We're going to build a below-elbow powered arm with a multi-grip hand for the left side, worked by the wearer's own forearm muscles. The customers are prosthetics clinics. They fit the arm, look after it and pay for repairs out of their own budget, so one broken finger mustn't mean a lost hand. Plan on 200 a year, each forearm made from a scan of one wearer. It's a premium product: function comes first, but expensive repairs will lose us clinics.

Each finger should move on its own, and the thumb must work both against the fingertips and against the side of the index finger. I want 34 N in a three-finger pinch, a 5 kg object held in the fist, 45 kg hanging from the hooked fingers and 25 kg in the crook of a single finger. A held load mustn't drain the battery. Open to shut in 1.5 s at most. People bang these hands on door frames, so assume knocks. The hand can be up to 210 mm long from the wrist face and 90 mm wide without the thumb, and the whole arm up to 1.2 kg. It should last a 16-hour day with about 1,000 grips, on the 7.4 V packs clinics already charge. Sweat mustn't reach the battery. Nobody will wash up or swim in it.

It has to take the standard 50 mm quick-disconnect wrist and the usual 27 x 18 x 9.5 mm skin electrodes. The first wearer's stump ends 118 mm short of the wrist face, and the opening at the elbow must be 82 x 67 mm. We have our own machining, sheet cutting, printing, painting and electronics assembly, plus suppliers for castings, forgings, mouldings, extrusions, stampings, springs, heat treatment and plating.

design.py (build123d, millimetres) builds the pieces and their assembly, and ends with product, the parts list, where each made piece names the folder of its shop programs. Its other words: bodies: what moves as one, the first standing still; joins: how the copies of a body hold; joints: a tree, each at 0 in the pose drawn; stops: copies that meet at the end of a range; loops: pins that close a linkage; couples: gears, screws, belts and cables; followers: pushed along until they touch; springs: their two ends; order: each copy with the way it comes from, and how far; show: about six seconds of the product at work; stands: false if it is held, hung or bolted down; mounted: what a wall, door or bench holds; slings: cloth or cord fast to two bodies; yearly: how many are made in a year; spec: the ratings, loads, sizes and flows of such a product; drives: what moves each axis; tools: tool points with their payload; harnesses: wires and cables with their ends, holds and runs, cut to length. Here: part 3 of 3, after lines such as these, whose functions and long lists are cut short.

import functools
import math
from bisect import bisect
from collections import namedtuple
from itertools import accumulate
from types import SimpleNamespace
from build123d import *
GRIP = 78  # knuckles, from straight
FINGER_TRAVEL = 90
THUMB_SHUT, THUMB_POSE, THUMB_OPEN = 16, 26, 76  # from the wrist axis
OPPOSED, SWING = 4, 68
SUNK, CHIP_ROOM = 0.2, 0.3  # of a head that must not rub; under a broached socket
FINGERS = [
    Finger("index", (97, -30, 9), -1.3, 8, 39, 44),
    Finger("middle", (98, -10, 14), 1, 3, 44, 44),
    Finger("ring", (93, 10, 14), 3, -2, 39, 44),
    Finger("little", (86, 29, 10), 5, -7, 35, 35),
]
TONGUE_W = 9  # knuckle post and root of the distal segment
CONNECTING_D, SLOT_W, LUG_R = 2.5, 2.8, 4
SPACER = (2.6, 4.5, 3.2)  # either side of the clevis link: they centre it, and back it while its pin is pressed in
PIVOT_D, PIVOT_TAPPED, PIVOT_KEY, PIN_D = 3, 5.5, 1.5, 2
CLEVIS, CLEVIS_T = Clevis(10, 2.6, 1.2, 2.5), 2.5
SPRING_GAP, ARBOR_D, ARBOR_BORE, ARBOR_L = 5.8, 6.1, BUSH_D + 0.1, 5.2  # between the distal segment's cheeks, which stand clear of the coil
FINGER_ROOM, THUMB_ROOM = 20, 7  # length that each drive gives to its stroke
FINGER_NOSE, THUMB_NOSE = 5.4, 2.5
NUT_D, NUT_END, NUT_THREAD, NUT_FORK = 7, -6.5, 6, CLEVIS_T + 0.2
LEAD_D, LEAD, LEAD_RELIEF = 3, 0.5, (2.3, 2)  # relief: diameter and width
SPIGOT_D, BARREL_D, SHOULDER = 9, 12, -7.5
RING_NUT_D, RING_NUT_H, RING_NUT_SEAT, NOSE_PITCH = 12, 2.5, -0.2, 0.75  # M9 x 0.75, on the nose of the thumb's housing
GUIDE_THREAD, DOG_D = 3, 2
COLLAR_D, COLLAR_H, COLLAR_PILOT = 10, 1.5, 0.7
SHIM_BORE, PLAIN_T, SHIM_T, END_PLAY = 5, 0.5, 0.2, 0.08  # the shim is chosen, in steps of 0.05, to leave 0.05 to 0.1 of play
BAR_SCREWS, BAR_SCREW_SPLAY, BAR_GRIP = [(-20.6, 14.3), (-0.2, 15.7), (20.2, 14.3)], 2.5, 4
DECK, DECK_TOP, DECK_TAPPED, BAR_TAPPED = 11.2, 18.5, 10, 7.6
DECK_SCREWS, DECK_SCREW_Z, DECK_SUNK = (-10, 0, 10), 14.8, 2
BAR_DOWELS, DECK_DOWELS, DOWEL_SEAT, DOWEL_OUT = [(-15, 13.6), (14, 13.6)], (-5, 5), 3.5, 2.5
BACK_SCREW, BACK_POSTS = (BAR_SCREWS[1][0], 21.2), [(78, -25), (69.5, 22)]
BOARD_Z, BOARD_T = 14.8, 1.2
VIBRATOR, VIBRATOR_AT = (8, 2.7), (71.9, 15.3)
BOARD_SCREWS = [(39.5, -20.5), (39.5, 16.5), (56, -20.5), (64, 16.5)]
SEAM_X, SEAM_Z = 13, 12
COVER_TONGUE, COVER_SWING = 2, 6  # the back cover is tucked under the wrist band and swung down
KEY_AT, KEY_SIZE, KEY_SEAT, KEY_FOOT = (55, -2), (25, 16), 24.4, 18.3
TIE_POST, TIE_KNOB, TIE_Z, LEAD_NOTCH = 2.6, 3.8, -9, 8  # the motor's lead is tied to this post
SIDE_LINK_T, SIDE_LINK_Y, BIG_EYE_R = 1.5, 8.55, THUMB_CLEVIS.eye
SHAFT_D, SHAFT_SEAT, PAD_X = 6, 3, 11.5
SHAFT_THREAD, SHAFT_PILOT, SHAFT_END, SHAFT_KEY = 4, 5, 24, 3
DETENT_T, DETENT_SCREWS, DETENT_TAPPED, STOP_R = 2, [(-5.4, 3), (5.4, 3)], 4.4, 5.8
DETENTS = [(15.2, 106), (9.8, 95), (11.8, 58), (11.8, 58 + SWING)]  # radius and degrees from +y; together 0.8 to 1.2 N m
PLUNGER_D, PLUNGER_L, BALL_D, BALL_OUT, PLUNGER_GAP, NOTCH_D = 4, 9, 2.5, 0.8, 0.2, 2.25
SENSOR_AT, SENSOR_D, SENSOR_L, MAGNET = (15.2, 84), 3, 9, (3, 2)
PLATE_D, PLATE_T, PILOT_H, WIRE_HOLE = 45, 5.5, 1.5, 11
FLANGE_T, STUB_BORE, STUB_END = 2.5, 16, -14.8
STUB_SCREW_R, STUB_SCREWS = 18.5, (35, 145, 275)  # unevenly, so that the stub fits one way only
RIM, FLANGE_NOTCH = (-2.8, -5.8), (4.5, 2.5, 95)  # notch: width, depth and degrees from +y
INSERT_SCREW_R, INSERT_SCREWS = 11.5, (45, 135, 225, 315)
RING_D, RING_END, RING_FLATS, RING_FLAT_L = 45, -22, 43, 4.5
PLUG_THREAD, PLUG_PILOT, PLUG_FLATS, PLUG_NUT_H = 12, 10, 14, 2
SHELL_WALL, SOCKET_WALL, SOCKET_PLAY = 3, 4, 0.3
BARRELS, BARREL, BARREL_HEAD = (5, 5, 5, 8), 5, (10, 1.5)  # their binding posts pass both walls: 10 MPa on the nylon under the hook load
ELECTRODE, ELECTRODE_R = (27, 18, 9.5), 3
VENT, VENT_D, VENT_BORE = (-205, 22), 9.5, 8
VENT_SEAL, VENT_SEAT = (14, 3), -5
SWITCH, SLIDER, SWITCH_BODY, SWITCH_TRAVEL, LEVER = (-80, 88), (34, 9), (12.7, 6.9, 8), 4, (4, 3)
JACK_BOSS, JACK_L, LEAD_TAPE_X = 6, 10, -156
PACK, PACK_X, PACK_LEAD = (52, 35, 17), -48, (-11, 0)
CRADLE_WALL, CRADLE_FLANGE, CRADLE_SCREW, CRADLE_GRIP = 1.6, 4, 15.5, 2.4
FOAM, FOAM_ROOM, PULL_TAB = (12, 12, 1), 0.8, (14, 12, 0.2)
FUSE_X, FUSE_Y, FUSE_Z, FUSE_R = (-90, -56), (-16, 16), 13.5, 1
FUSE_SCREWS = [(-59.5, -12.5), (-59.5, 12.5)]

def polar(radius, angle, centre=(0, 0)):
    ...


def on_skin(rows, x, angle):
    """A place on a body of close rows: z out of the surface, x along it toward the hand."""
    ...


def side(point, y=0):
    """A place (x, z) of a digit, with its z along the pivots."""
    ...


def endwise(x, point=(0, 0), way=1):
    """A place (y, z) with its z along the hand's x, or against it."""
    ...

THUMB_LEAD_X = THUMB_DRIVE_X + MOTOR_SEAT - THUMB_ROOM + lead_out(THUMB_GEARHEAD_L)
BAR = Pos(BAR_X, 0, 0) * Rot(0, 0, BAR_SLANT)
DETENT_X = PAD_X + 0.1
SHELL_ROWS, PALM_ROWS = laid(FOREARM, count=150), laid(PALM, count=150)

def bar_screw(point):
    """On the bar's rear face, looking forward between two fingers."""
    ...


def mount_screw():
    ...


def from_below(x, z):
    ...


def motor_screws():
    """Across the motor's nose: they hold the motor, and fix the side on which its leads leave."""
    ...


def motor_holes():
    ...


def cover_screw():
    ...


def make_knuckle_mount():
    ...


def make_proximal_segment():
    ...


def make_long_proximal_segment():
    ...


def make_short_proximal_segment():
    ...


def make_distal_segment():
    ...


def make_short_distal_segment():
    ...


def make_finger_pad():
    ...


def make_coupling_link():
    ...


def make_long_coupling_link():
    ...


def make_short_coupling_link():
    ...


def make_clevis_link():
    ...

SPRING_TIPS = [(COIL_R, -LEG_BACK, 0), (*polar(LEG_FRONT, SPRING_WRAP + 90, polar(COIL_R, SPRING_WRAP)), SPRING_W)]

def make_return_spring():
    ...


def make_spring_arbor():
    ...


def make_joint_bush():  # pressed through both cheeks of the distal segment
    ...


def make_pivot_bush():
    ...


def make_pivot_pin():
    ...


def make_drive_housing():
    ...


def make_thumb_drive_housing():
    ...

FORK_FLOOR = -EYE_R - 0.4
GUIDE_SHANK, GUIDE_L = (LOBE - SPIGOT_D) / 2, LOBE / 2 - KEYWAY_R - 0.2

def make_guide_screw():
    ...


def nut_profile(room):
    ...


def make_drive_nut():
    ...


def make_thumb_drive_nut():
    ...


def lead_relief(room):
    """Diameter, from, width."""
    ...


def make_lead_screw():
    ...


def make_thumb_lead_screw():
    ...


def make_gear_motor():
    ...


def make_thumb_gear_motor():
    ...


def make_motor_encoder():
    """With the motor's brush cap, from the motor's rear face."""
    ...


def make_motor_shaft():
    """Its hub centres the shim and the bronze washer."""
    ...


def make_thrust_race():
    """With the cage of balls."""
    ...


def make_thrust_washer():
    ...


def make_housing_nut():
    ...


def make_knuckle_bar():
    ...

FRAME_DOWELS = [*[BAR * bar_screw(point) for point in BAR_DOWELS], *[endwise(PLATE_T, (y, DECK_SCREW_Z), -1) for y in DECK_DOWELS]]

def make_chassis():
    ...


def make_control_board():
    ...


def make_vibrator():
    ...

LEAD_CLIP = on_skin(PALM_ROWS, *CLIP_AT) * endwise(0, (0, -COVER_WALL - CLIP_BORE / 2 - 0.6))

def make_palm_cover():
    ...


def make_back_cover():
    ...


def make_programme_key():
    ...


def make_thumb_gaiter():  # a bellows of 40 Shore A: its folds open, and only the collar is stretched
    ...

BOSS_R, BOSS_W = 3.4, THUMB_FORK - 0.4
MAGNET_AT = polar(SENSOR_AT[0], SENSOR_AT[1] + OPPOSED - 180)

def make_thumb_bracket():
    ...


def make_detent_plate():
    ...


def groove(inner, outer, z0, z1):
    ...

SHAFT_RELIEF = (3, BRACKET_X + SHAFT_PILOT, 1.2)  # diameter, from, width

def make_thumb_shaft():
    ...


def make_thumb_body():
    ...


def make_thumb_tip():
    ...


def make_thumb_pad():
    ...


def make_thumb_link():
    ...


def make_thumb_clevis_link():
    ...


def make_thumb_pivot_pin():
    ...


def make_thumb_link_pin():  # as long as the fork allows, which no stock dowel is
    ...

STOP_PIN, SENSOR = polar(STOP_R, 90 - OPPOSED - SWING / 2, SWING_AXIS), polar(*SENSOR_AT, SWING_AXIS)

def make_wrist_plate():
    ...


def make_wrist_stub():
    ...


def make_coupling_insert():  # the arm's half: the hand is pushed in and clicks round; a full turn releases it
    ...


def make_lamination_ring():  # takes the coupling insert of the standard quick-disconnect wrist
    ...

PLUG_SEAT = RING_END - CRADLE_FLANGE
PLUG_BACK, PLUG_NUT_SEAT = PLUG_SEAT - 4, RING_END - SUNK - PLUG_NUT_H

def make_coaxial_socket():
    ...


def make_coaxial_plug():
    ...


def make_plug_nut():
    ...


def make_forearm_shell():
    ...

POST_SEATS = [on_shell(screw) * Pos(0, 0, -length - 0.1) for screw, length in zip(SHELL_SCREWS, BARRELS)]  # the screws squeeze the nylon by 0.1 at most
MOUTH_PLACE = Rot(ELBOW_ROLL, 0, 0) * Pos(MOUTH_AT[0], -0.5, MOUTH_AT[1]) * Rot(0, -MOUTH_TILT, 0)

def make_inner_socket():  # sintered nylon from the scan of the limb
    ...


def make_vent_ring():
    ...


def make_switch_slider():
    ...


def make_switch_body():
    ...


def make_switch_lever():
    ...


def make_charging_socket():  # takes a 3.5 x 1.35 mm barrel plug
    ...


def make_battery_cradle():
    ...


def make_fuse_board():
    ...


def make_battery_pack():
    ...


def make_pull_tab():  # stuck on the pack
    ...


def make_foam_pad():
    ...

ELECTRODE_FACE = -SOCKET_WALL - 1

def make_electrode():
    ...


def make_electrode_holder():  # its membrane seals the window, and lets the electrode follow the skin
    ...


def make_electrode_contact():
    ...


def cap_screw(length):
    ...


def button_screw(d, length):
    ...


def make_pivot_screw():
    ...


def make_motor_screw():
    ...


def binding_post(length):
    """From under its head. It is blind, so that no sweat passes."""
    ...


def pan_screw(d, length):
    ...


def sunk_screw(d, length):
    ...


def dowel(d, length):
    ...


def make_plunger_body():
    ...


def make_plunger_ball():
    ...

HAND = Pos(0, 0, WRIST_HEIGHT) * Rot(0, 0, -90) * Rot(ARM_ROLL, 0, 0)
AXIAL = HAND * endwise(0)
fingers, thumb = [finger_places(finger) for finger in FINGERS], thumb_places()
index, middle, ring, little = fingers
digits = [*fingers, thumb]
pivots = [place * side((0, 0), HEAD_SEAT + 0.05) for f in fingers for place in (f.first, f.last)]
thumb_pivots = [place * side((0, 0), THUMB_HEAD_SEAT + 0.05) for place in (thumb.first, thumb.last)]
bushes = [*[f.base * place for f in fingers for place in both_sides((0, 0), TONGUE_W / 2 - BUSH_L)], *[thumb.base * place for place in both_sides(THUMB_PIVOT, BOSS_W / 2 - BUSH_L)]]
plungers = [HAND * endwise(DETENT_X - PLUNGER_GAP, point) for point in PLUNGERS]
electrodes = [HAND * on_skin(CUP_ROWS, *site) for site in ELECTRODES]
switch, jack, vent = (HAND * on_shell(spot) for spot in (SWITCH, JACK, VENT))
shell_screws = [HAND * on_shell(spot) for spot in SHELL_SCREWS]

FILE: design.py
if __name__ == "__main__":
    proximal, distal, coupling, pad, spring = make_proximal_segment(), make_distal_segment(), make_coupling_link(), make_finger_pad(), make_return_spring()
    mount, clevis, pivot, thumb_pivot = make_knuckle_mount(), make_clevis_link(), make_pivot_pin(), make_thumb_pivot_pin()
    housing, nut, spindle, guide = make_drive_housing(), make_drive_nut(), make_lead_screw(), make_guide_screw()
    arbor, spacer = make_spring_arbor(), groove(*SPACER[:2], 0, SPACER[2])
    motor, encoder, shaft, race, washer = make_gear_motor(), make_motor_encoder(), make_motor_shaft(), make_thrust_race(), make_thrust_washer()
    shim, plain_washer = (groove(SHIM_BORE, COLLAR_D, 0, thick) for thick in (SHIM_T, PLAIN_T))
    joint_bush, pivot_bush, pivot_screw, motor_screw = make_joint_bush(), make_pivot_bush(), make_pivot_screw(), make_motor_screw()
    thumb_link, plunger, ball, electrode, contact = make_thumb_link(), make_plunger_body(), make_plunger_ball(), make_electrode(), make_electrode_contact()
    link_pin, connecting_pin, nut_dowel, thumb_pin = dowel(PIN_D, 8), dowel(CONNECTING_D, 14), dowel(PIN_D, 6), make_thumb_link_pin()
    pan_m2, sunk_m2, sunk_m2_5, cap_m2_5 = pan_screw(2, 4), sunk_screw(2, 5), sunk_screw(2.5, 8), cap_screw(10)
    button_m4, button_8, button_10, sunk_m3, insert = button_screw(4, 5), button_screw(3, 8), button_screw(3, 10), sunk_screw(3, 6), binding_post(BARRELS[0])
    short_tapping, tapping, holder = pan_screw(2.2, 4.5), pan_screw(2.2, 9.5), make_electrode_holder()
    assembly = Compound(children=[
        HAND * make_inner_socket(),  # Inner socket-1
        HAND * make_forearm_shell(),  # Forearm shell-1
        *[place * button_m4 for place in shell_screws],  # Shell screw
        *[HAND * place * insert for place in POST_SEATS[:-1]],  # Socket insert
        HAND * POST_SEATS[-1] * binding_post(BARRELS[-1]),  # Long socket insert-1
        vent * make_vent_ring(),  # Vent ring-1
        vent * Pos(0, 0, VENT_SEAT) * groove(VENT_BORE, VENT_SEAL[0], 0, VENT_SEAL[1]),  # Vent seal-1
        *[place * electrode for place in electrodes],  # Electrode
        *[place * Pos(x, 0, ELECTRODE_FACE) * contact for place in electrodes for x in (-9, 0, 9)],  # Electrode contact
        *[place * holder for place in electrodes],  # Electrode holder
        switch * make_switch_body(),  # Power switch-1
        switch * Pos(SWITCH_TRAVEL / 2, 0, 0) * make_switch_lever(),  # Switch lever-1
        switch * Pos(SWITCH_TRAVEL / 2, 0, 0) * make_switch_slider(),  # Switch slider-1
        jack * make_charging_socket(),  # Charging socket-1
        HAND * make_battery_cradle(),  # Battery cradle-1
        HAND * Pos(PACK_X, 0, 0) * make_battery_pack(),  # Battery pack-1
        HAND * Pos(PACK_X - PACK[0] / 2, 0, PACK[2] / 2) * make_foam_pad(),  # Foam pad-1
        HAND * Pos(PACK_X - PACK[0], PULL_TAB[1] / 2, PACK[2] / 2) * make_pull_tab(),  # Pull tab-1
        HAND * Pos(0, 0, FUSE_Z) * make_fuse_board(),  # Fuse board-1
        *[HAND * Pos(*point, FUSE_Z + BOARD_T) * short_tapping for point in FUSE_SCREWS],  # Fuse board screw
        *[AXIAL * Pos(0, y, RING_END + CRADLE_GRIP) * tapping for y in (CRADLE_SCREW, -CRADLE_SCREW)],  # Cradle screw
        AXIAL * make_lamination_ring(),  # Lamination ring-1
        AXIAL * make_coaxial_plug(),  # Coaxial plug-1
        AXIAL * Pos(0, 0, PLUG_NUT_SEAT) * make_plug_nut(),  # Plug nut-1
        AXIAL * make_coupling_insert(),  # Coupling insert-1
        *[AXIAL * Pos(*polar(INSERT_SCREW_R, angle), STUB_END - 0.2) * sunk_m3 for angle in INSERT_SCREWS],  # Coupling screw
        AXIAL * make_wrist_stub(),  # Wrist stub-1
        AXIAL * make_coaxial_socket(),  # Coaxial socket-1
        *[HAND * endwise(-FLANGE_T, polar(STUB_SCREW_R, angle), -1) * sunk_m2_5 for angle in STUB_SCREWS],  # Stub screw
        AXIAL * make_wrist_plate(),  # Wrist plate-1
        *[place * plunger for place in plungers],  # Ball plunger
        *[place * ball for place in plungers],  # Plunger ball
        HAND * make_chassis(),  # Chassis-1
        *[HAND * place * Pos(0, 0, -DOWEL_SEAT) * nut_dowel for place in FRAME_DOWELS],  # Frame dowel
        *[HAND * endwise(DECK_SUNK, (y, DECK_SCREW_Z), -1) * button_10 for y in DECK_SCREWS],  # Chassis screw
        HAND * BAR * make_knuckle_bar(),  # Knuckle bar-1
        *[HAND * BAR * bar_screw(point) * Pos(0, 0, BAR_GRIP) * cap_m2_5 for point in BAR_SCREWS],  # Bar screw
        HAND * Pos(0, 0, BOARD_Z) * make_control_board(),  # Control board-1
        *[HAND * Pos(*point, BOARD_Z + BOARD_T) * pan_m2 for point in BOARD_SCREWS],  # Board screw
        HAND * Pos(*VIBRATOR_AT, DECK_TOP) * make_vibrator(),  # Vibrator-1
        HAND * make_palm_cover(),  # Palm cover-1
        *[f.base * cover_screw() * sunk_m2 for f in (index, little)],  # Palm screw
        HAND * make_back_cover(),  # Back cover-1
        HAND * BAR * bar_screw(BACK_SCREW) * Pos(0, 0, BAR_GRIP) * tapping,  # Back screw-1
        HAND * Pos(*KEY_AT, KEY_SEAT) * make_programme_key(),  # Programme key-1
        *[f.base * mount for f in fingers],  # Knuckle mount
        *[f.base * mount_screw() * button_8 for f in fingers],  # Mount screw
        *[f.first * proximal for f in (index, ring)],  # Proximal segment
        middle.first * make_long_proximal_segment(),  # Long proximal segment-1
        little.first * make_short_proximal_segment(),  # Short proximal segment-1
        *[f.last * distal for f in (index, middle, ring)],  # Distal segment
        little.last * make_short_distal_segment(),  # Short distal segment-1
        *[f.pad * pad for f in fingers],  # Finger pad
        *[f.link * coupling for f in (index, ring)],  # Coupling link
        middle.link * make_long_coupling_link(),  # Long coupling link-1

        little.link * make_short_coupling_link(),  # Short coupling link-1
        *[f.spring * spring for f in fingers],  # Return spring
        *[f.last * side((0, 0), -ARBOR_L / 2) * arbor for f in fingers],  # Spring arbor
        *[f.last * side((0, 0), -TONGUE_W / 2) * joint_bush for f in fingers],  # Joint bush
        *[place * pivot_bush for place in bushes],  # Pivot bush
        *[place * pivot for place in pivots],  # Pivot pin
        *[place * pivot_screw for place in pivots + thumb_pivots],  # Pivot screw
        *[place * Pos(0, 0, -4) * link_pin for f in fingers for place in (f.anchor, f.crank)],  # Link pin
        *[f.drive_pin * Pos(0, 0, -7) * connecting_pin for f in fingers],  # Connecting pin
        *[f.clevis * clevis for f in fingers],  # Clevis link
        *[f.drive_pin * Pos(0, 0, z) * spacer for f in fingers for z in (CLEVIS_T / 2, -CLEVIS_T / 2 - SPACER[2])],  # Clevis spacer
        *[d.nut * side((0, 0), -3) * nut_dowel for d in digits],  # Nut pin
        *[f.nut * nut for f in fingers],  # Drive nut
        *[f.housing * spindle for f in fingers],  # Lead screw
        *[f.housing * housing for f in fingers],  # Drive housing
        *[d.guide * guide for d in digits],  # Guide screw
        *[d.thrust * race for d in digits],  # Thrust race
        *[d.thrust * washer for d in digits],  # Thrust washer
        *[d.shim * Pos(0, 0, SHIM_T) * plain_washer for d in digits],  # Bronze washer
        *[d.shim * shim for d in digits],  # Shim
        *[d.seat * place * motor_screw for d in digits for place in motor_screws()],  # Motor screw
        *[f.motor * motor for f in fingers],  # Gear motor
        *[f.encoder * encoder for f in fingers],  # Motor encoder
        *[f.seat * shaft for f in fingers],  # Motor shaft
        thumb.motor * make_thumb_gear_motor(),  # Thumb gear motor-1
        thumb.encoder * encoder,  # Thumb motor encoder-1
        thumb.seat * shaft,  # Thumb motor shaft-1
        thumb.base * make_thumb_bracket(),  # Thumb bracket-1
        thumb.base * endwise(0) * make_thumb_shaft(),  # Thumb shaft-1
        thumb.base * endwise(DETENT_X) * make_detent_plate(),  # Detent plate-1
        *[thumb.base * endwise(DETENT_X + SUNK, point, -1) * sunk_m2 for point in DETENT_SCREWS],  # Detent screw
        thumb.base * endwise(DETENT_X, MAGNET_AT) * dowel(*MAGNET),  # Magnet-1
        HAND * endwise(PAD_X - 0.2 - SENSOR_L, SENSOR) * dowel(SENSOR_D, SENSOR_L),  # Hall sensor-1
        HAND * endwise(PAD_X - 4, STOP_PIN) * nut_dowel,  # Stop pin-1
        thumb.first * make_thumb_body(),  # Thumb body-1
        thumb.last * make_thumb_tip(),  # Thumb tip-1
        thumb.last * make_thumb_pad(),  # Thumb pad-1
        *[place * thumb_link for place in thumb.links],  # Thumb link
        *[place * Pos(0, 0, -BOSS_W / 2) * thumb_pin for place in (thumb.anchor, thumb.crank)],  # Thumb link pin
        *[place * thumb_pivot for place in thumb_pivots],  # Thumb pivot pin
        thumb.clevis * make_thumb_clevis_link(),  # Thumb clevis link-1
        thumb.nut * make_thumb_drive_nut(),  # Thumb drive nut-1
        thumb.housing * make_thumb_lead_screw(),  # Thumb lead screw-1
        thumb.housing * make_thumb_drive_housing(),  # Thumb drive housing-1
        thumb.housing * Pos(0, 0, RING_NUT_SEAT) * make_housing_nut(),  # Housing nut-1
        HAND * make_thumb_gaiter(),  # Thumb gaiter-1
    ])


# ================================================================ product
def at(place, x=0, y=0, z=0):
    return [round(v, 4) for v in (place * Pos(x, y, z)).position]


def way(place, x=0, y=0, z=0):
    return [round(v, 6) for v in (place * Pos(x, y, z)).position - place.position]


def copies(name, count):
    return [f"{name}-{k + 1}" for k in range(count)]


def of_drive(name, k):
    """A copy in the drive of finger k, or for k = 5 of the thumb."""
    return f"{name}-{k}" if k < 5 else f"Thumb {name.lower()}-1"


def put(names, direction, travel):
    return {"put": [names] if isinstance(names, str) else names, "from": direction, "travel": travel}


def through_mouth(name, seat):
    """A binding post goes in from the socket's inside."""
    return {"put": [name], "path": [way(HAND * seat, z=-25), way(HAND, *((MOUTH_PLACE * Pos(0, 0, 40)).position - (seat * Pos(0, 0, -25)).position))]}


def group(name, first, *steps):
    return {"group": name, "steps": [{"put": [first]}, *steps]}


def joint(name, kind, on, moves, place, **more):
    return {"name": name, "type": kind, "on": on, "moves": moves, "at": at(place), "axis": way(place, z=1), **more}


def made(material, finish, *names, **more):
    return {name: {"folder": name.lower().replace(" ", "_"), "material": material, "finish": finish, **more} for name in names}


def bought(what, *names, **more):
    return {name: {"bought": what, **more} for name in names}


def thread(male, d, pitch, start, end, place=Location()):
    return {"male": male, "d": d, "pitch": pitch, "from": at(place, z=start), "to": at(place, z=end)}


def lead_thread(room):
    return thread(True, LEAD_D, LEAD, FORK_FLOOR, sum(lead_relief(room)[1:]))


def nut_thread(room):
    end = nut_profile(room)[-1][1]
    return thread(False, LEAD_D, LEAD, end, end + NUT_THREAD)


FORWARD, BACKWARD, UPWARD = way(HAND, x=1), way(HAND, x=-1), way(HAND, z=1)
ALONG_DOWELS = way(HAND * FRAME_DOWELS[0], z=1)
SEGMENTS = [
    ("Proximal segment-1", "Distal segment-1", "Coupling link-1"),
    ("Long proximal segment-1", "Distal segment-2", "Long coupling link-1"),
    ("Proximal segment-2", "Distal segment-3", "Coupling link-2"),
    ("Short proximal segment-1", "Short distal segment-1", "Short coupling link-1"),
]

BALLS = range(1, len(DETENTS) + 1)

bodies = {
    "forearm": ["Inner socket-1", "Forearm shell-1"],
    "slider": ["Switch lever-1", "Switch slider-1"],
    "palm": [
        "Wrist plate-1", "Wrist stub-1", "Coaxial socket-1", "Chassis-1", "Knuckle bar-1", *copies("Frame dowel", 4),
        "Control board-1", "Vibrator-1", "Palm cover-1", "Back cover-1", "Programme key-1", "Thumb gaiter-1", "Hall sensor-1", "Stop pin-1",
        *copies("Stub screw", 3), *copies("Ball plunger", len(BALLS)), *copies("Chassis screw", 3), *copies("Bar screw", 3), *copies("Board screw", 4),
        *copies("Palm screw", 2), "Back screw-1", *copies("Knuckle mount", 4), *copies("Mount screw", 4), *copies("Pivot bush", 8),
    ],
    "thumb bracket": ["Thumb bracket-1", "Thumb shaft-1", "Detent plate-1", *copies("Detent screw", 2), "Magnet-1", "Thumb link pin-1", "Pivot bush-9", "Pivot bush-10"],
    "thumb body": ["Thumb body-1", *copies("Thumb pivot pin", 2), "Pivot screw-9", "Pivot screw-10", "Housing nut-1"],
    "thumb tip": ["Thumb tip-1", "Thumb pad-1"],
    **{f"thumb link {k}": [f"Thumb link-{k}"] for k in (1, 2)},
    **{f"ball {k}": [f"Plunger ball-{k}"] for k in BALLS},
}
joints = [
    joint("wrist", "hinge", "forearm", "palm", AXIAL * Pos(0, 0, (RIM[0] + STUB_END) / 2), holds_by=["Coupling insert-1", "Wrist stub-1"]),
    joint("power", "slide", "forearm", "slider", switch * endwise(0), range=[-SWITCH_TRAVEL, 0], holds_by=["Power switch-1", "Switch lever-1"]),
    joint("thumb swing", "hinge", "palm", "thumb bracket", thumb.base * endwise(PAD_X - 4, way=-1), range=[0, SWING], after={"thumb": -20},
          holds_by=["Plunger ball-1", "Detent plate-1"]),
    joint("thumb", "hinge", "thumb bracket", "thumb body", thumb.first * side((0, 0)), range=[THUMB_POSE - THUMB_OPEN, THUMB_POSE - THUMB_SHUT],
          after={finger.name: -GRIP for finger in FINGERS}),  # in the fist it lies over the fingers
    joint("thumb tip", "hinge", "thumb body", "thumb tip", thumb.last * side((0, 0))),
    *[joint(f"thumb link {k}", "hinge", "thumb bracket", f"thumb link {k}", thumb.anchor * Pos(0, 0, y)) for k, y in ((1, SIDE_LINK_Y), (2, -SIDE_LINK_Y))],
    *[joint(f"detent {k}", "slide", "palm", f"ball {k}", place, range=[-BALL_OUT, 0]) for k, place in enumerate(plungers, 1)],
]
loops = [{"between": [f"thumb link {k}", "thumb clevis"], "at": at(thumb.crank, z=y), "axis": way(thumb.crank, z=1)} for k, y in ((1, SIDE_LINK_Y), (2, -SIDE_LINK_Y))]
joins = [
    ["Lamination ring-1", "Forearm shell-1", "glue"], ["Vent ring-1", "Forearm shell-1", "glue"], ["Power switch-1", "Forearm shell-1", "glue"],
    ["Charging socket-1", "Forearm shell-1", "glue"], ["Switch slider-1", "Switch lever-1", "glue"], ["Coaxial socket-1", "Wrist stub-1", "glue"],
    ["Battery pack-1", "Battery cradle-1", "snap"], ["Foam pad-1", "Battery pack-1", "glue"], ["Pull tab-1", "Battery pack-1", "glue"],
    ["Vent seal-1", "Inner socket-1", "glue"], *[[f"Electrode holder-{k}", other, "glue"] for k in (1, 2) for other in ("Inner socket-1", f"Electrode-{k}")],
    *[[name, "Chassis-1", "press"] for name in copies("Frame dowel", 4)],
    ["Programme key-1", "Back cover-1", "glue"], ["Thumb gaiter-1", "Palm cover-1", "glue"],
    ["Vibrator-1", "Chassis-1", "glue"], ["Hall sensor-1", "Wrist plate-1", "glue"], ["Stop pin-1", "Wrist plate-1", "press"], ["Magnet-1", "Detent plate-1", "glue"],
    ["Thumb link pin-1", "Thumb bracket-1", "press"], ["Thumb link pin-2", "Thumb clevis link-1", "press"], ["Thumb pad-1", "Thumb tip-1", "glue"],
    *[[name, "Thumb body-1", "press"] for name in copies("Thumb pivot pin", 2)], *[[f"Pivot bush-{n}", "Thumb bracket-1", "press"] for n in (9, 10)],
]
bush_steps = [put(f"Pivot bush-{n}", way(place, z=1), 6) for n, place in enumerate(bushes, 1)]
couples, springs, stops, drive_steps, finger_steps = [], [], [], [], []

for k, d in enumerate(digits, 1):
    housing_copy, screw_copy, nut_copy, clevis_copy = (of_drive(name, k) for name in ("Drive housing", "Lead screw", "Drive nut", "Clevis link"))
    guide_copy, race_copy, washer_copy, plain_copy, shim_copy = (f"{name}-{k}" for name in ("Guide screw", "Thrust race", "Thrust washer", "Bronze washer", "Shim"))
    motor_fixings = [f"Motor screw-{2 * k - n}" for n in (1, 0)]
    motor_copy, encoder_copy, shaft_copy = (of_drive(name, k) for name in ("Gear motor", "Motor encoder", "Motor shaft"))
    carrier, pulled = ("thumb body", "thumb tip") if d is thumb else ("palm", f"{d.name} proximal")
    ahead, behind, stroke = way(d.housing, z=1), way(d.housing, z=-1), [-d.drawn_out, d.stroke - d.drawn_out]
    bodies[carrier] += [housing_copy, guide_copy, race_copy, plain_copy, shim_copy, motor_copy, encoder_copy, *motor_fixings]
    bodies[f"{d.name} screw"] = [screw_copy, washer_copy, shaft_copy]
    bodies[f"{d.name} nut"] = [nut_copy, f"Nut pin-{k}"]
    bodies[f"{d.name} clevis"] = [clevis_copy]
    joints += [
        joint(f"{d.name} screw", "hinge", carrier, f"{d.name} screw", d.motor),
        joint(f"{d.name} nut", "slide", carrier, f"{d.name} nut", d.nut, range=stroke),
        joint(f"{d.name} clevis", "hinge", f"{d.name} nut", f"{d.name} clevis", d.nut * side((0, 0))),
    ]
    loops.append({"between": [f"{d.name} clevis", pulled], "at": at(d.drive_pin), "axis": way(d.drive_pin, z=1)})
    couples.append({"follows": f"{d.name} screw", "drive": f"{d.name} nut", "ratio": -360 / LEAD, "between": [screw_copy, nut_copy]})
    stops += [{"joint": f"{d.name} nut", "at": end, "between": [nut_copy, guide_copy]} for end in stroke]
    joins.append([f"Nut pin-{k}", nut_copy, "press"])
    drive_steps.append([
        group(
            f"{d.name} drive", housing_copy,
            put([race_copy, washer_copy], behind, 15),
            put(screw_copy, behind, 40),
            put(plain_copy, behind, 10), put(shim_copy, behind, 10),
            put([motor_copy, encoder_copy, shaft_copy], behind, 10),
            *[put(name, way(d.seat * place, z=1), 6) for name, place in zip(motor_fixings, motor_screws())],
        ),
        put(f"@{d.name} drive", behind, 70),
        *([put("Housing nut-1", ahead, 15)] if d is thumb else []),  # it clamps the web against the housing's shoulder, and takes a knock on the thumb's back
        group(f"{d.name} plunger", nut_copy, put(clevis_copy, ahead, 10), put(f"Nut pin-{k}", way(d.nut, y=1), 10)),
        put(f"@{d.name} plunger", ahead, 45),
        put(guide_copy, way(d.guide, z=1), 10),
    ])
bodies["thumb clevis"].append("Thumb link pin-2")

for k, (f, (first_copy, last_copy, link_copy)) in enumerate(zip(fingers, SEGMENTS), 1):
    root, end, across = 2 * k - 1, 2 * k, way(f.base, y=1)
    bodies["palm"].append(f"Link pin-{root}")
    spacers = [f"Clevis spacer-{n}" for n in (root, end)]
    bodies[f"{f.name} clevis"] += [f"Connecting pin-{k}", *spacers]
    bodies[f"{f.name} proximal"] = [first_copy, f"Return spring-{k}", *[f"Pivot {part}-{n}" for part in ("pin", "screw") for n in (root, end)]]
    bodies[f"{f.name} distal"] = [last_copy, f"Finger pad-{k}", f"Joint bush-{k}", f"Spring arbor-{k}", f"Link pin-{end}"]
    bodies[f"{f.name} link"] = [link_copy]
    joints += [
        joint(f.name, "hinge", "palm", f"{f.name} proximal", f.base * side((0, 0)), range=[-GRIP, FINGER_TRAVEL - GRIP],
              after={"thumb": THUMB_POSE - THUMB_OPEN}),  # at its end the tip lies on the palm or the gaiter
        joint(f"{f.name} middle joint", "hinge", f"{f.name} proximal", f"{f.name} distal", f.last * side((0, 0))),
        joint(f"{f.name} link", "hinge", "palm", f"{f.name} link", f.anchor),
    ]
    loops.append({"between": [f"{f.name} link", f"{f.name} distal"], "at": at(f.crank), "axis": across})
    springs.append({"copy": f"Return spring-{k}", "from": [f"{f.name} proximal", at(f.spring, *SPRING_TIPS[0])], "to": [f"{f.name} distal", at(f.spring, *SPRING_TIPS[1])]})
    joins += [
        [f"Link pin-{root}", f"Knuckle mount-{k}", "press"], [f"Link pin-{end}", last_copy, "press"], [f"Joint bush-{k}", last_copy, "press"],
        *[[f"Pivot pin-{n}", first_copy, "press"] for n in (root, end)], *[[f"Pivot bush-{n}", f"Knuckle mount-{k}", "press"] for n in (root, end)],
        [f"Connecting pin-{k}", f"Clevis link-{k}", "press"], [f"Finger pad-{k}", last_copy, "glue"],
        [f"Drive housing-{k}", f"Knuckle mount-{k}", "glue"],  # retaining compound takes up the spigot's play
    ]
    finger_steps += [
        group(
            f"{f.name} unit", f"Knuckle mount-{k}",
            *bush_steps[root - 1 : end],
            *drive_steps[k - 1],
            group(
                f"{f.name} finger", last_copy,
                put(f"Finger pad-{k}", way(f.pad, z=-1), 8),
                group(f"{f.name} spring", f"Return spring-{k}", put(f"Spring arbor-{k}", across, 8)),
                put(f"@{f.name} spring", way(f.pad, x=-1), 25), put(f"Joint bush-{k}", way(f.base, y=-1), 12),
                put(link_copy, way(f.last, z=-1), 12), put(f"Link pin-{end}", across, 12),
                put(first_copy, way(f.first, -1, 0, 1), 30),
                put(f"Pivot pin-{end}", way(f.base, y=-1), 16), put(f"Pivot screw-{end}", across, 8),
            ),
            put(f"@{f.name} finger", way(f.first, x=0.3, z=1), 30),
            put(f"Link pin-{root}", across, 14),
            put(f"Pivot pin-{root}", way(f.base, y=-1), 16), put(f"Pivot screw-{root}", across, 8),
            {"put": spacers, "path": [way(f.base, x=-4, z=-14), way(f.base, y=30)]},
            put(f"Connecting pin-{k}", across, 18),  # pressed flush, between flat anvils
        ),
        put(f"@{f.name} unit", way(f.base, x=1), 90), put(f"Mount screw-{k}", way(f.base, x=-1), 20),
    ]
stops += [{"joint": "thumb swing", "at": end, "between": ["Detent plate-1", "Stop pin-1"]} for end in (0, SWING)]

thumb_steps = group(
    "thumb", "Thumb body-1",
    *drive_steps[4],
    {"put": copies("Thumb link", 2), "path": [way(thumb.links[0], x=45), way(thumb.first, x=35)]},
    put("Thumb tip-1", way(thumb.first, x=1), 20), put("Thumb pad-1", way(thumb.last, x=1), 25),
    put("Thumb pivot pin-2", way(thumb.base, y=-1), 26), put("Pivot screw-10", way(thumb.base, y=1), 8),
    put("Thumb link pin-2", way(thumb.base, y=1), 24),
    group("bracket", "Thumb bracket-1", *bush_steps[8:], put("Detent plate-1", BACKWARD, 5), put([*copies("Detent screw", 2), "Magnet-1"], BACKWARD, 8)),
    put("@bracket", way(thumb.first, x=-1), 20),
    put("Thumb pivot pin-1", way(thumb.base, y=-1), 26), put("Pivot screw-9", way(thumb.base, y=1), 8),
    put("Thumb link pin-1", way(thumb.base, y=1), 24),
)
hand_steps = group(
    "hand", "Chassis-1",
    *[put(f"Frame dowel-{k}", way(HAND * place, z=1), 8) for k, place in enumerate(FRAME_DOWELS, 1)],
    group("knuckle row", "Knuckle bar-1", *finger_steps), put("@knuckle row", ALONG_DOWELS, 90), put(copies("Bar screw", 3), ALONG_DOWELS, 40),
    put("Control board-1", UPWARD, 15), put(copies("Board screw", 4), UPWARD, 10), put("Vibrator-1", UPWARD, 10),
    group(
        "plate", "Wrist plate-1", put(["Stop pin-1", "Hall sensor-1"], FORWARD, 15),
        *[put([f"Ball plunger-{k}", f"Plunger ball-{k}"], BACKWARD, 16) for k in BALLS],
    ),
    put("@plate", BACKWARD, 20), put(copies("Chassis screw", 3), BACKWARD, 15),
    {"put": ["Palm cover-1"], "path": [way(HAND, -18, -0.8, -2), way(HAND, x=-25, z=-16), way(HAND, x=-20, z=-40)]},
    put("Palm screw-1", way(index.base, z=-1), 10), put("Palm screw-2", way(little.base, z=-1), 10),
    thumb_steps, {"put": ["@thumb"], "path": [way(HAND, x=DETENT_T), way(thumb.base, z=50)]}, put("Thumb shaft-1", BACKWARD, 25),
    {"put": ["Thumb gaiter-1"], "along": "Thumb body-1"},
    group("stub", "Wrist stub-1", put("Coaxial socket-1", FORWARD, 18)), put("@stub", BACKWARD, 10), put(copies("Stub screw", 3), BACKWARD, 25),
    {"put": ["Back cover-1"], "turn": {"at": at(HAND, SEAM_X, 0, 23.5), "axis": way(HAND, y=-1), "angle": COVER_SWING},
     "path": [way(HAND, x=COVER_TONGUE + 0.3, z=0.2), way(HAND, z=20)]},
    put("Back screw-1", ALONG_DOWELS, 35), put("Programme key-1", UPWARD, 12),
)
order = [
    {"put": ["Forearm shell-1"]},
    put("Lamination ring-1", FORWARD, 20), put("Vent ring-1", way(vent, z=1), 6),
    put(["Power switch-1", "Switch lever-1"], way(switch, z=1), 16), put("Switch slider-1", way(switch, z=1), 8),
    put("Charging socket-1", way(jack, z=1), 20),
    group(
        "core", "Battery cradle-1", put("Plug nut-1", FORWARD, 5), {"put": ["Coaxial plug-1"], "path": [way(HAND, x=-25.5), way(HAND, z=30)]},
        {"put": ["Fuse board-1"], "path": [way(HAND, x=2), way(HAND, z=12)]}, put(copies("Fuse board screw", 2), UPWARD, 8),
        group("battery", "Battery pack-1", put(["Foam pad-1", "Pull tab-1"], UPWARD, 5)), put("@battery", BACKWARD, 65),
    ),
    put("@core", BACKWARD, 240), put(copies("Cradle screw", 2), FORWARD, 30),
    put("Coupling insert-1", FORWARD, 20), put(copies("Coupling screw", 4), FORWARD, 25),
    group(
        "socket", "Inner socket-1",
        put("Vent seal-1", way(vent, z=1), 6),
        *[put(f"Electrode holder-{k}", way(place, z=1), 12) for k, place in enumerate(electrodes, 1)],
        *[put([f"Electrode-{k}", *[f"Electrode contact-{3 * k - n}" for n in range(3)]], way(place, z=1), 20) for k, place in enumerate(electrodes, 1)],
    ),
    put("@socket", BACKWARD, 130),
    *[through_mouth(name, place) for name, place in zip([*copies("Socket insert", 3), "Long socket insert-1"], POST_SEATS)],
    *[put(f"Shell screw-{k}", way(place, z=1), 10) for k, place in enumerate(shell_screws, 1)],  # then soft silicone, which is not listed, fills the seam at the shell's edge
    hand_steps, put("@hand", FORWARD, 20),
]


def socket(ref, board="Control board-1", **more):
    return {"board": board, "ref": ref, **more}


def terminal(copy, by, place, **more):
    """The wires leave along the place's z, and stand in a row along its x."""
    return {"on": copy, "by": by, "at": at(place), "out": way(place, z=1), "row": way(place, x=1), **more}


def taped(copy, *point):
    return {"by": "tape", "on": copy, "at": at(HAND, *point), "along": FORWARD}


def led(*points):
    return [at(HAND, *point) for point in points]


def lead(name, after, start, end, run, size, *cores, onward=(), **more):
    """A harness without branches; cores are (net, colour, amps), pin to like pin."""
    wires = [[net, f"a.{pin}", f"b.{pin}", f"{size} {colour}", amps] for pin, (net, colour, amps) in enumerate(cores, 1)]
    return {"name": name, "after": after, "ends": {"a": start, "b": end}, "runs": [run, *onward], "wires": wires, **more}


def motor_lead(k, after, *via, **more):
    """Two wires and two contacts share each pole of the motor."""
    digit = digits[k - 1]
    net = digit.name.upper()
    return lead(
        f"{digit.name.title()} motor", after, terminal(of_drive("Motor encoder", k), "lead", digit.leads, pitch=0.75),
        socket(f"J{k}", keyed="by the length of its lead"), ["a", *via], "AWG30 flex",
        *[(f"{net}_M1", "red", 0.28)] * 2, *[(f"{net}_M2", "black", 0.28)] * 2, ("GND", "blue", 0.01), ("ENCODERS", "brown", 0.01),
        (f"{net}_A", "yellow", 0.001), (f"{net}_B", "green", 0.001), **more,
    )


def electrode_lead(k, net, hand):
    """Long enough to be plugged in, and the gain set, with the socket drawn out of the shell."""
    down, slack = [(-70, 23, 11), (-68, 23, -4), (-72, 20, -12)], [(-102, 11, -16), (-111, 14, -21), (-100, 21, -19), (-82, 24, -13), (-78, 26, -5), (-86, 26, 1), (-112, 27, 3 * hand)]
    down, slack = (led(*[(x, y * hand, z) for x, y, z in points]) for points in (down, slack))
    return lead(
        f"Electrode {k}", "@battery", socket(f"J{4 + k}", "Fuse board-1", keyed="by its side of the board"),
        terminal(f"Electrode-{k}", "PicoBlade 3", electrodes[k - 1] * endwise(ELECTRODE[0] / 2, (0, 3.6)), keyed="by its label"),
        {"via": ["a", 55, *down, "t", 150, *slack, "b"], "cover": "twisted"}, "AWG30 flex",
        ("SENSE", "red", 0.001), ("GND", "black", 0.001), (net, "white", 0.001), holds={"t": taped("Battery cradle-1", -88, 12 * hand, -11.9)},
    )


def forearm_lead(name, after, copy, place, ref, via, size, *cores, pitch=1, **more):
    """From a unit that comes with its wires to its plug on the fuse board."""
    return lead(name, after, terminal(copy, "lead", place, pitch=pitch), socket(ref, "Fuse board-1"), ["a", *via, "b"], size, *cores, **more)


def shell_lead(name, copy, place, ref, angle, out, back, *cores):
    """Taped near the shell's edge, it reaches out of the elbow end: it is plugged and unplugged with the fuse board outside."""
    tape = HAND * on_skin(SHELL_ROWS, LEAD_TAPE_X, angle)
    hold = {"by": "tape", "on": "Forearm shell-1", "at": at(tape, z=-SHELL_WALL - 1), "along": way(tape, x=-1)}
    return forearm_lead(name, "Charging socket-1", copy, place, ref, [*out, "t", *back], "AWG28 flex", *cores, holds={"t": hold})


WRIST_CORES = [*[("+7V4", "red", 1.45)] * 2, *[("GND", "black", 1.45)] * 2, ("OPEN", "white", 0.001), ("CLOSE", "yellow", 0.001)]

# BATTERY: 7.4 V from the pack to the fuse board's J1 and its 4 A fuse F1.
# +7V4: through the transistor Q1, which the slide switch (J3) works, and the coaxial slip ring to the control board's J6; all on this way bears 4 A.
#   Five motors at their rated torque take 2.8 A. The screws lock themselves, so the motors squeeze two at a time, for 0.2 s: 3 A.
#   The switch is the stop, and there are no brakes.
# SENSE: 7.4 V for both electrodes (J5, J6), behind the 50 mA resettable fuse F3. OPEN and CLOSE pass the slip ring, and dividers to the controller.
# CHARGER: 8.4 V 0.8 A from a plug-in lithium charger at the socket (J4), through the 1 A resettable fuse F2 and the diode D1, which keeps the socket dead;
#   its return is closed only while the arm is switched off.
# +3V3: regulator U5, 0.1 A, for controller, radio, encoders, thumb sensor (J7), beeper and vibrator (J8).
# ENCODERS: 3.3 V from U5 through the transistor Q2, which the controller switches on only while a screw turns.
#   The vibrator runs only while Q2 is off: its 60 mA and the encoders' 50 mA together would overload U5.
# Motors and encoders: index J1 and middle J2 on bridge U2, ring J3 and little J4 on U3, thumb J5 on U4;
#   each takes 0.2 A running free, 0.56 A at its rated torque and 1.5 A, the bridge's limit, in a squeeze: 0.75 A a contact.
harnesses = [
    motor_lead(1, "Board screw-4", 20, *led((19.5, -18.5, 11), (20.5, -18.3, 15.5)), "b"),
    motor_lead(2, "Board screw-4", 14, *led((21, -9, 16)), "b"),
    motor_lead(3, "Board screw-4", 18, *led((18, 5, 16)), "b"),
    motor_lead(4, "Board screw-4", 27, *led((14, 15.6, 6.2), (19.5, 14.3, 10), (21, 14.5, 15.5)), "b"),
    motor_lead(5, "Thumb shaft-1", 4.5, "p", holds={
        "p": {"tie": "Thumb body-1", "at": at(thumb.first, THUMB_LEAD_X, 0, TIE_Z), "along": way(thumb.first, z=-1)},
        "c": {"by": "Palm cover-1", "at": at(HAND * LEAD_CLIP), "along": way(HAND * LEAD_CLIP, z=-1)},
        "t": {**taped("Chassis-1", 15.4, 11, 15.5), "along": UPWARD},
    }, onward=[
        {"via": ["p", 50, *led((40, -8, -12), (45, 1, -9.5), (43, 10, -10)), "c"], "cover": "sleeve"},  # the loop that follows both of the thumb's joints
        ["c", 60, *led((20, 12, -16), (9.5, 8, -7), (8.3, 9, 1), (12, 12.6, 6)), "t", 35, *led((20, 11, 21), (34, 12, 21)), "b"],
    ]),
    lead("Vibrator", "Vibrator-1", terminal("Vibrator-1", "lead", HAND * Pos(*VIBRATOR_AT, DECK_TOP + 1.4) * Rot(0, 0, 40) * endwise(-VIBRATOR[0] / 2, way=-1), pitch=1),
         socket("J8"), ["a", 10, "b"], "AWG32", ("+3V3", "red", 0.06), ("VIBRATOR", "blue", 0.06)),
    lead("Thumb sensor", "Chassis screw-3", terminal("Hall sensor-1", "lead", HAND * Pos(8, SENSOR[0], SENSOR[1] + SENSOR_D / 2), pitch=0.75),
         socket("J7"), ["a", 56, *led((11, -13, 4), (15.3, -15, 10), (21, -14, 20.5), (34, -14, 20.5)), "b"], "AWG32 flex",
         ("+3V3", "red", 0.003), ("GND", "black", 0.003), ("SWING", "white", 0.001)),
    lead("Wrist", "Stub screw-3", terminal("Coaxial socket-1", "lead", HAND * endwise(-PILOT_H), pitch=1.1), socket("J6"),
         ["a", 56, *led((7, -1.5, 1.5), (13, -3, 5.5), (16.3, -2.5, 13), (22, -2, 21), (33, -2, 21)), "b"], "AWG26 PTFE", *WRIST_CORES),
    forearm_lead("Battery", "@battery", "Battery pack-1", HAND * endwise(PACK_X - PACK[0], PACK_LEAD, -1), "J1", [41, *led((-110, -16, 4), (-112, -15, 13))],
                 "AWG22 silicone", ("GND", "black", 2.9), ("BATTERY", "red", 2.9), pitch=2),
    forearm_lead("Supply", "@battery", "Coaxial plug-1", HAND * endwise(PLUG_BACK, way=-1), "J2", [34, *led((-39, 0, 4), (-44, 0, 14))], "AWG26 PTFE", *WRIST_CORES),
    shell_lead("Switch", "Power switch-1", switch * from_below(0, -SWITCH_BODY[2] - 0.1), "J3", 74,
               [90, *led((-82, 6, 20.5), (-92, 12, 26), (-120, 11, 31))], [110, *led((-167, 16, 34), (-154, 24, 24), (-128, 21, 21), (-110, 7, 20))],
               ("RETURN", "blue", 0.8), ("GND", "black", 0.8), ("ON", "orange", 0.001)),
    shell_lead("Charging", "Charging socket-1", jack * from_below(0, -JACK_L), "J4", 110,
               [55, *led((-115, -5, 23), (-126, -11, 30))], [115, *led((-167, -19, 33), (-154, -24, 26), (-140, -14, 27), (-126, 4, 27), (-108, 13, 18))],
               ("CHARGER", "yellow", 0.8), ("RETURN", "blue", 0.8)),
    electrode_lead(1, "OPEN", 1),
    electrode_lead(2, "CLOSE", -1),
]

QUICK_WRIST = "prosthetic quick-disconnect wrist, 50 mm, ball lock with 24-step ratchet"
THRUST_BEARING = "thrust ball bearing F7-13M, 7 x 13 x 4.5"
BALL_PLUNGER = "ball plunger M4 x 9, slot, stainless, heavy spring 12 to 18 N"
SLIDE_SWITCH = "slide switch SPDT, 12.7 x 6.9, 4 mm travel, sealed, with leads, 3 A"
SKIN_ELECTRODE = "myoelectric skin electrode with amplifier, 27 x 18 x 9.5, 7.4 V 1 mA"


def gear_motor(ratio, grams, case, cap, output):
    what = f"coreless DC motor 15 x 24, 7.4 V 0.56 A, 2.6 mNm, 14000 rpm free, with planetary gearbox {ratio}:1, slotted hub, two-channel encoder"
    return {
        **bought(what, case, material="steel", finish="nickel", grams=grams, threads=[thread(False, 2, 0.4, -1.3, -3.7, place) for place in motor_holes()]),
        **bought(what, cap, material="PBT", finish="black plastic", grams=1.5),
        **bought(what, output, material="steel", finish="steel", grams=0.3),
    }


def hardened_dowel(d, length, *names):
    return bought(f"hardened dowel pin {d} m6 x {length}, steel, ISO 8734", *names, material="hardened steel, 60 HRC", finish="ground steel",
                  grams=round(0.0061 * d * d * length, 2))


def socket_post(length, name):
    return bought(f"binding screw sleeve nut M4, barrel 5 x {length}, slotted flat head 10, stainless", name, material="stainless steel", finish="stainless steel",
                  grams=round(0.3 + 0.16 * length, 1), threads=[thread(False, 4, 0.7, length - 5.4, length)])


def grip(seconds, angles, thumb_lift, wrist=0, swing=0):
    knuckles = {finger.name: angle - GRIP for finger, angle in zip(FINGERS, angles)}
    return {"move": {**knuckles, "thumb": THUMB_POSE - thumb_lift, "wrist": wrist, "thumb swing": swing}, "seconds": seconds}


product = {
    "name": "Myoelectric below-elbow arm with five-motor hand, left",
    "yearly": 200,
    "pieces": {
        **made("PA12", "#2b2725 gloss paint", "Inner socket", "Forearm shell"),
        **made("PA12", "#55554f paint", "Palm cover"),
        **made("PA12", "#38383a gloss paint", "Back cover"),
        **made("PA12", "#0e0e10 gloss paint", "Thumb tip"),
        **made("PA12", "#d9a56e paint", "Switch slider"),
        **made("PA12", "grey plastic", "Battery cradle"),
        **made("aluminium A356", "#0e0e10 gloss paint", "Proximal segment", "Long proximal segment", "Short proximal segment", "Thumb body"),
        **made("aluminium A356", "#0e0e10 gloss paint", "Distal segment", "Short distal segment"),  # like the proximal ones, heat treated to T6 before reaming
        **made("aluminium 7075-T6", "clear anodised aluminium", "Knuckle mount", "Knuckle bar", "Chassis", "Wrist plate"),
        **made("aluminium 7075-T6", "clear anodised aluminium", "Thumb bracket", threads=[thread(False, SHAFT_THREAD, 0.7, SHAFT_RELIEF[1], SHAFT_END + 1, endwise(0))]),
        **made("aluminium 6061-T6", "black anodised aluminium", "Drive housing", "Lamination ring"),
        **made("aluminium 6061-T6", "black anodised aluminium", "Thumb drive housing", threads=[thread(True, SPIGOT_D, NOSE_PITCH, RING_NUT_SEAT - 1, THUMB_NOSE)]),
        **made("stainless steel 303", "stainless steel", "Vent ring"),
        **made("stainless steel 420", "stainless steel", "Pivot pin", "Thumb pivot pin", "Thumb link pin", "Detent plate"),
        **made("stainless steel 420", "stainless steel", "Guide screw", threads=[thread(True, GUIDE_THREAD, 0.5, -GUIDE_SHANK, 0)]),
        **made("acetal (POM)", "black plastic", "Spring arbor"),
        **made("alloy steel 42CrMo4", "nickel", "Thumb shaft", threads=[thread(True, SHAFT_THREAD, 0.7, sum(SHAFT_RELIEF[1:]), SHAFT_END)]),
        **made("stainless steel 420", "stainless steel", "Lead screw", threads=[lead_thread(FINGER_ROOM)]),
        **made("stainless steel 420", "stainless steel", "Thumb lead screw", threads=[lead_thread(THUMB_ROOM)]),
        **made("stainless spring steel 301", "stainless steel", "Coupling link", "Long coupling link", "Short coupling link"),
        **made("stainless steel 304", "stainless steel", "Thumb link"),
        **made("brass C260", "brass", "Clevis link", "Thumb clevis link"),  # half hard, H02: it yields at 340 MPa and breaks at 420
        **made("phosphor bronze", "bronze", "Joint bush"),
        **made("phosphor bronze", "bronze", "Drive nut", threads=[nut_thread(FINGER_ROOM)]),
        **made("phosphor bronze", "bronze", "Thumb drive nut", threads=[nut_thread(THUMB_ROOM)]),
        **made("spring steel", "zinc steel", "Return spring", flexible=True),
        **made("rubber NBR", "#2a2a2c rubber", "Finger pad", "Thumb pad", "Programme key"),
        **made("FR4", "green", "Control board", "Fuse board"),
        **made("rubber EPDM", "#2a2a2c rubber", "Electrode holder"),
        **made("rubber CR", "#4a4a46 rubber", "Thumb gaiter"),
        **gear_motor(5.3, 23, "Gear motor", "Motor encoder", "Motor shaft"),
        **gear_motor(16, 26, "Thumb gear motor", "Thumb motor encoder", "Thumb motor shaft"),
        **bought(THRUST_BEARING, "Thrust race", material="bearing steel", finish="steel", grams=1.4),
        **bought(THRUST_BEARING, "Thrust washer", material="bearing steel", finish="steel", grams=0.8),
        **bought("plain thrust washer 5 x 10 x 0.5, phosphor bronze", "Bronze washer", material="phosphor bronze", finish="bronze", grams=0.26),
        **bought("shim ring 5 x 10 x 0.2, steel, DIN 988", "Shim", material="steel strip, cold rolled", finish="steel", grams=0.092),
        **bought("wrapped composite bush 3 x 4.5 x 3", "Pivot bush", material="mild steel strip with sintered bronze and PTFE lining", finish="tin-plated steel", grams=0.2),
        **bought("slotted round panel nut M9x0.75, 12 wide, 2.5 thick, brass", "Housing nut", material="brass", finish="nickel", grams=1.13,
                 threads=[thread(False, SPIGOT_D, NOSE_PITCH, 0, RING_NUT_H)]),
        **bought(BALL_PLUNGER, "Ball plunger", material="stainless steel", finish="stainless steel", grams=0.67, threads=[thread(True, PLUNGER_D, 0.7, -PLUNGER_L, 0)]),
        **bought(BALL_PLUNGER, "Plunger ball", material="hardened steel", finish="hardened steel", grams=0.064),
        **bought(QUICK_WRIST, "Wrist stub", material="aluminium, hardened steel", finish="blackened steel", grams=55),
        **bought(QUICK_WRIST, "Coupling insert", material="aluminium, hardened steel", finish="blackened steel", grams=45),
        **bought("coaxial wrist plug, slip ring of four contacts, with leads, 7.4 V 5 A", "Coaxial plug", material="PBT, gold-plated brass", finish="gold", grams=7,
                 threads=[thread(True, PLUG_THREAD, 1, PLUG_SEAT, RING_END - 0.2)]),
        **bought("panel nut M12 x 1, 14 A/F x 2", "Plug nut", material="brass", finish="nickel", grams=1, threads=[thread(False, PLUG_THREAD, 1, 0, PLUG_NUT_H)]),
        **bought("coaxial wrist socket, slip ring of four contacts, with leads, 7.4 V 5 A", "Coaxial socket", material="PBT, gold-plated bronze", finish="black plastic", grams=5),
        **bought("protected lithium polymer battery pack 2S, 7.4 V 1500 mAh, 7 A, with leads, cell balancer and heat cut-out", "Battery pack", material="lithium polymer", finish="blue plastic", grams=62),
        **bought("self-adhesive foam pad 12 x 12 x 1", "Foam pad", material="foam", finish="black foam", grams=0.02),
        **bought("self-adhesive closed-cell foam washer 14 x 8 x 3", "Vent seal", material="foam", finish="black foam", grams=0.03),
        **bought("self-adhesive pull tab 28 x 12 x 0.2", "Pull tab", material="PET", finish="red plastic", grams=0.09),
        **bought("brass spacer 4.5 x 2.6 x 3.2", "Clevis spacer", material="brass", finish="brass", grams=0.29),
        **bought(SLIDE_SWITCH, "Power switch", material="zinc steel", finish="zinc steel", grams=1.5),
        **bought(SLIDE_SWITCH, "Switch lever", material="POM", finish="black plastic", grams=0.3),
        **bought("DC barrel socket 3.5 x 1.35, 8 mm body, potted, with leads, 12 V 1 A", "Charging socket", material="PA6-GF30", finish="black plastic", grams=1),
        **bought(SKIN_ELECTRODE, "Electrode", material="ABS", finish="#c9b79c plastic", grams=4.2),
        **bought(SKIN_ELECTRODE, "Electrode contact", material="titanium", finish="titanium", grams=0.1),
        **bought("Hall switch in a 3 mm barrel, with leads, 3.3 V 3 mA", "Hall sensor", material="PBT", finish="black plastic", grams=0.3),
        **bought("coin vibration motor 8 x 2.7, with leads, 3 V 60 mA", "Vibrator", material="steel", finish="nickel", grams=0.7),
        **bought("MAGNET 3x2", "Magnet"),
        **hardened_dowel(PIN_D, 8, "Link pin"),
        **hardened_dowel(CONNECTING_D, 14, "Connecting pin"),
        **hardened_dowel(PIN_D, 6, "Nut pin", "Stop pin", "Frame dowel"),
        # The hand's screws in metal, its plungers, its thumb shaft and its housing nut go in with thread lock, which is not listed
        **bought("ISO7045 M2x4", "Board screw", finish="stainless steel"),
        **bought("ultra-low head socket screw M2 x 4, head 4 x 0.5, stainless", "Pivot screw", material="stainless steel", finish="stainless steel", grams=0.13,
                 threads=[thread(True, 2, 0.4, 0, -4)]),
        **bought("ISO10642 M2x5", "Palm screw", "Detent screw"),
        **bought("countersunk screw M2 x 3, head 3.8, steel 8.8, ISO 14581", "Motor screw", material="steel", finish="zinc steel", grams=0.1,
                 threads=[thread(True, 2, 0.4, -1.2, -3)]),
        **bought("ISO10642 M3x6", "Coupling screw"),
        **bought("ISO10642 M2.5x8", "Stub screw"),
        **bought("ISO4762 M2.5x10", "Bar screw", finish="zinc steel"),  # class 12.9: 310 MPa under the hook load
        **bought("ISO7380 M4x5", "Shell screw", finish="stainless steel"),
        **bought("ISO7380 M3x8", "Mount screw"),  # class 10.9: 400 MPa
        **bought("ISO7380 M3x10", "Chassis screw"),  # class 10.9: 220 MPa
        **bought("TAPPING 2.2x4.5", "Fuse board screw"),  # short, so that it ends 1.7 clear of the pack
        **bought("TAPPING 2.2x9.5", "Back screw", "Cradle screw", finish="stainless steel"),
        **socket_post(BARRELS[0], "Socket insert"),
        **socket_post(BARRELS[-1], "Long socket insert"),
    },
    "bodies": bodies,
    "joins": joins,
    "joints": joints,
    "loops": loops,
    "couples": couples,
    "stops": stops,
    "springs": springs,
    "followers": [{"joint": f"detent {k}", "between": [f"Plunger ball-{k}", "Detent plate-1"], "toward": 1} for k in BALLS],
    "slings": [["Thumb gaiter-1", "palm", "thumb body"]],  # a rubber bellows, bonded to the palm and stretched over the thumb

    # Motors give 5 mNm an amp; the gearing passes on 0.9 of it (0.8 in the thumb). The screws are PTFE-coated and run in PTFE grease:
    # at a friction of 0.11 they pass on 0.32. A finger's nut pulls with 49 N, 142 N at the limit, on a lever of 12.5 mm:
    # 18 N at each pad of the tripod grip. The thumb's pulls with 135 and 385 N on 6.5 mm.
    "drives": [
        *[{"joint": f.name, "by": [of_drive("Gear motor", k), of_drive("Motor shaft", k)], "rated": 0.6, "peak": 1.7, "speed": 90} for k, f in enumerate(fingers, 1)],
        {"joint": "thumb", "by": ["Thumb gear motor-1", "Thumb motor shaft-1"], "rated": 0.9, "peak": 2.5, "speed": 55},
    ],
    "tools": [{"on": "Palm cover-1", "at": at(HAND, 80, 0, -18), "payload_kg": 5}],  # the fingers hold it against the palm by friction
    "harnesses": harnesses,
    "order": order,
    "show": [
        grip(0.5, (GRIP,) * 4, 55),
        grip(0.8, (0, 0, 0, 0), 55),  # open
        grip(0.5, (20, 20, 45, 45), 25),
        grip(0.4, (41.8, 45.1, 75, 75), 25),  # tripod grip: the fingers close on the standing thumb
        grip(1, (5, 5, 5, 5), 45, wrist=-90),
        grip(0.6, (5, 5, 5, 5), 45, wrist=-90, swing=SWING),
        grip(0.7, (68, 72, 75, 78), 45, wrist=-90, swing=SWING),
        grip(0.4, (68, 72, 75, 78), 22, wrist=-90, swing=SWING),  # key grip
        grip(0.9, (0, 80, 80, 80), 45, swing=SWING),  # pointing
        grip(0.8, (GRIP,) * 4, 45),
        grip(0.5, (GRIP,) * 4, THUMB_POSE),  # power grip
    ],
    "stands": False,
    "mounted": ["Inner socket-1"],  # it grips the wearer's limb, and is not bolted down
    "spec": {
        "grams": 1000,
        "volts": 7.4,
        "loads": [
            {"on": "Knuckle bar-1", "newtons": 440, "way": FORWARD, "at": at(HAND, 101, 0, -23.5)},  # 45 kg in the hook grip, which hang in the four bent fingers
            {"on": "Distal segment-2", "newtons": 110, "way": way(middle.pad, z=1), "at": at(middle.pad, -9)},  # one finger's share of it, on the pad
            {"on": "Long proximal segment-1", "newtons": 245, "way": FORWARD, "at": at(middle.first, 36)},  # 25 kg on one finger
            {"on": "Thumb tip-1", "newtons": 34, "way": way(thumb.last, z=1), "at": at(thumb.last, 21, 0, -9)},  # tripod grip
        ],
    },
}
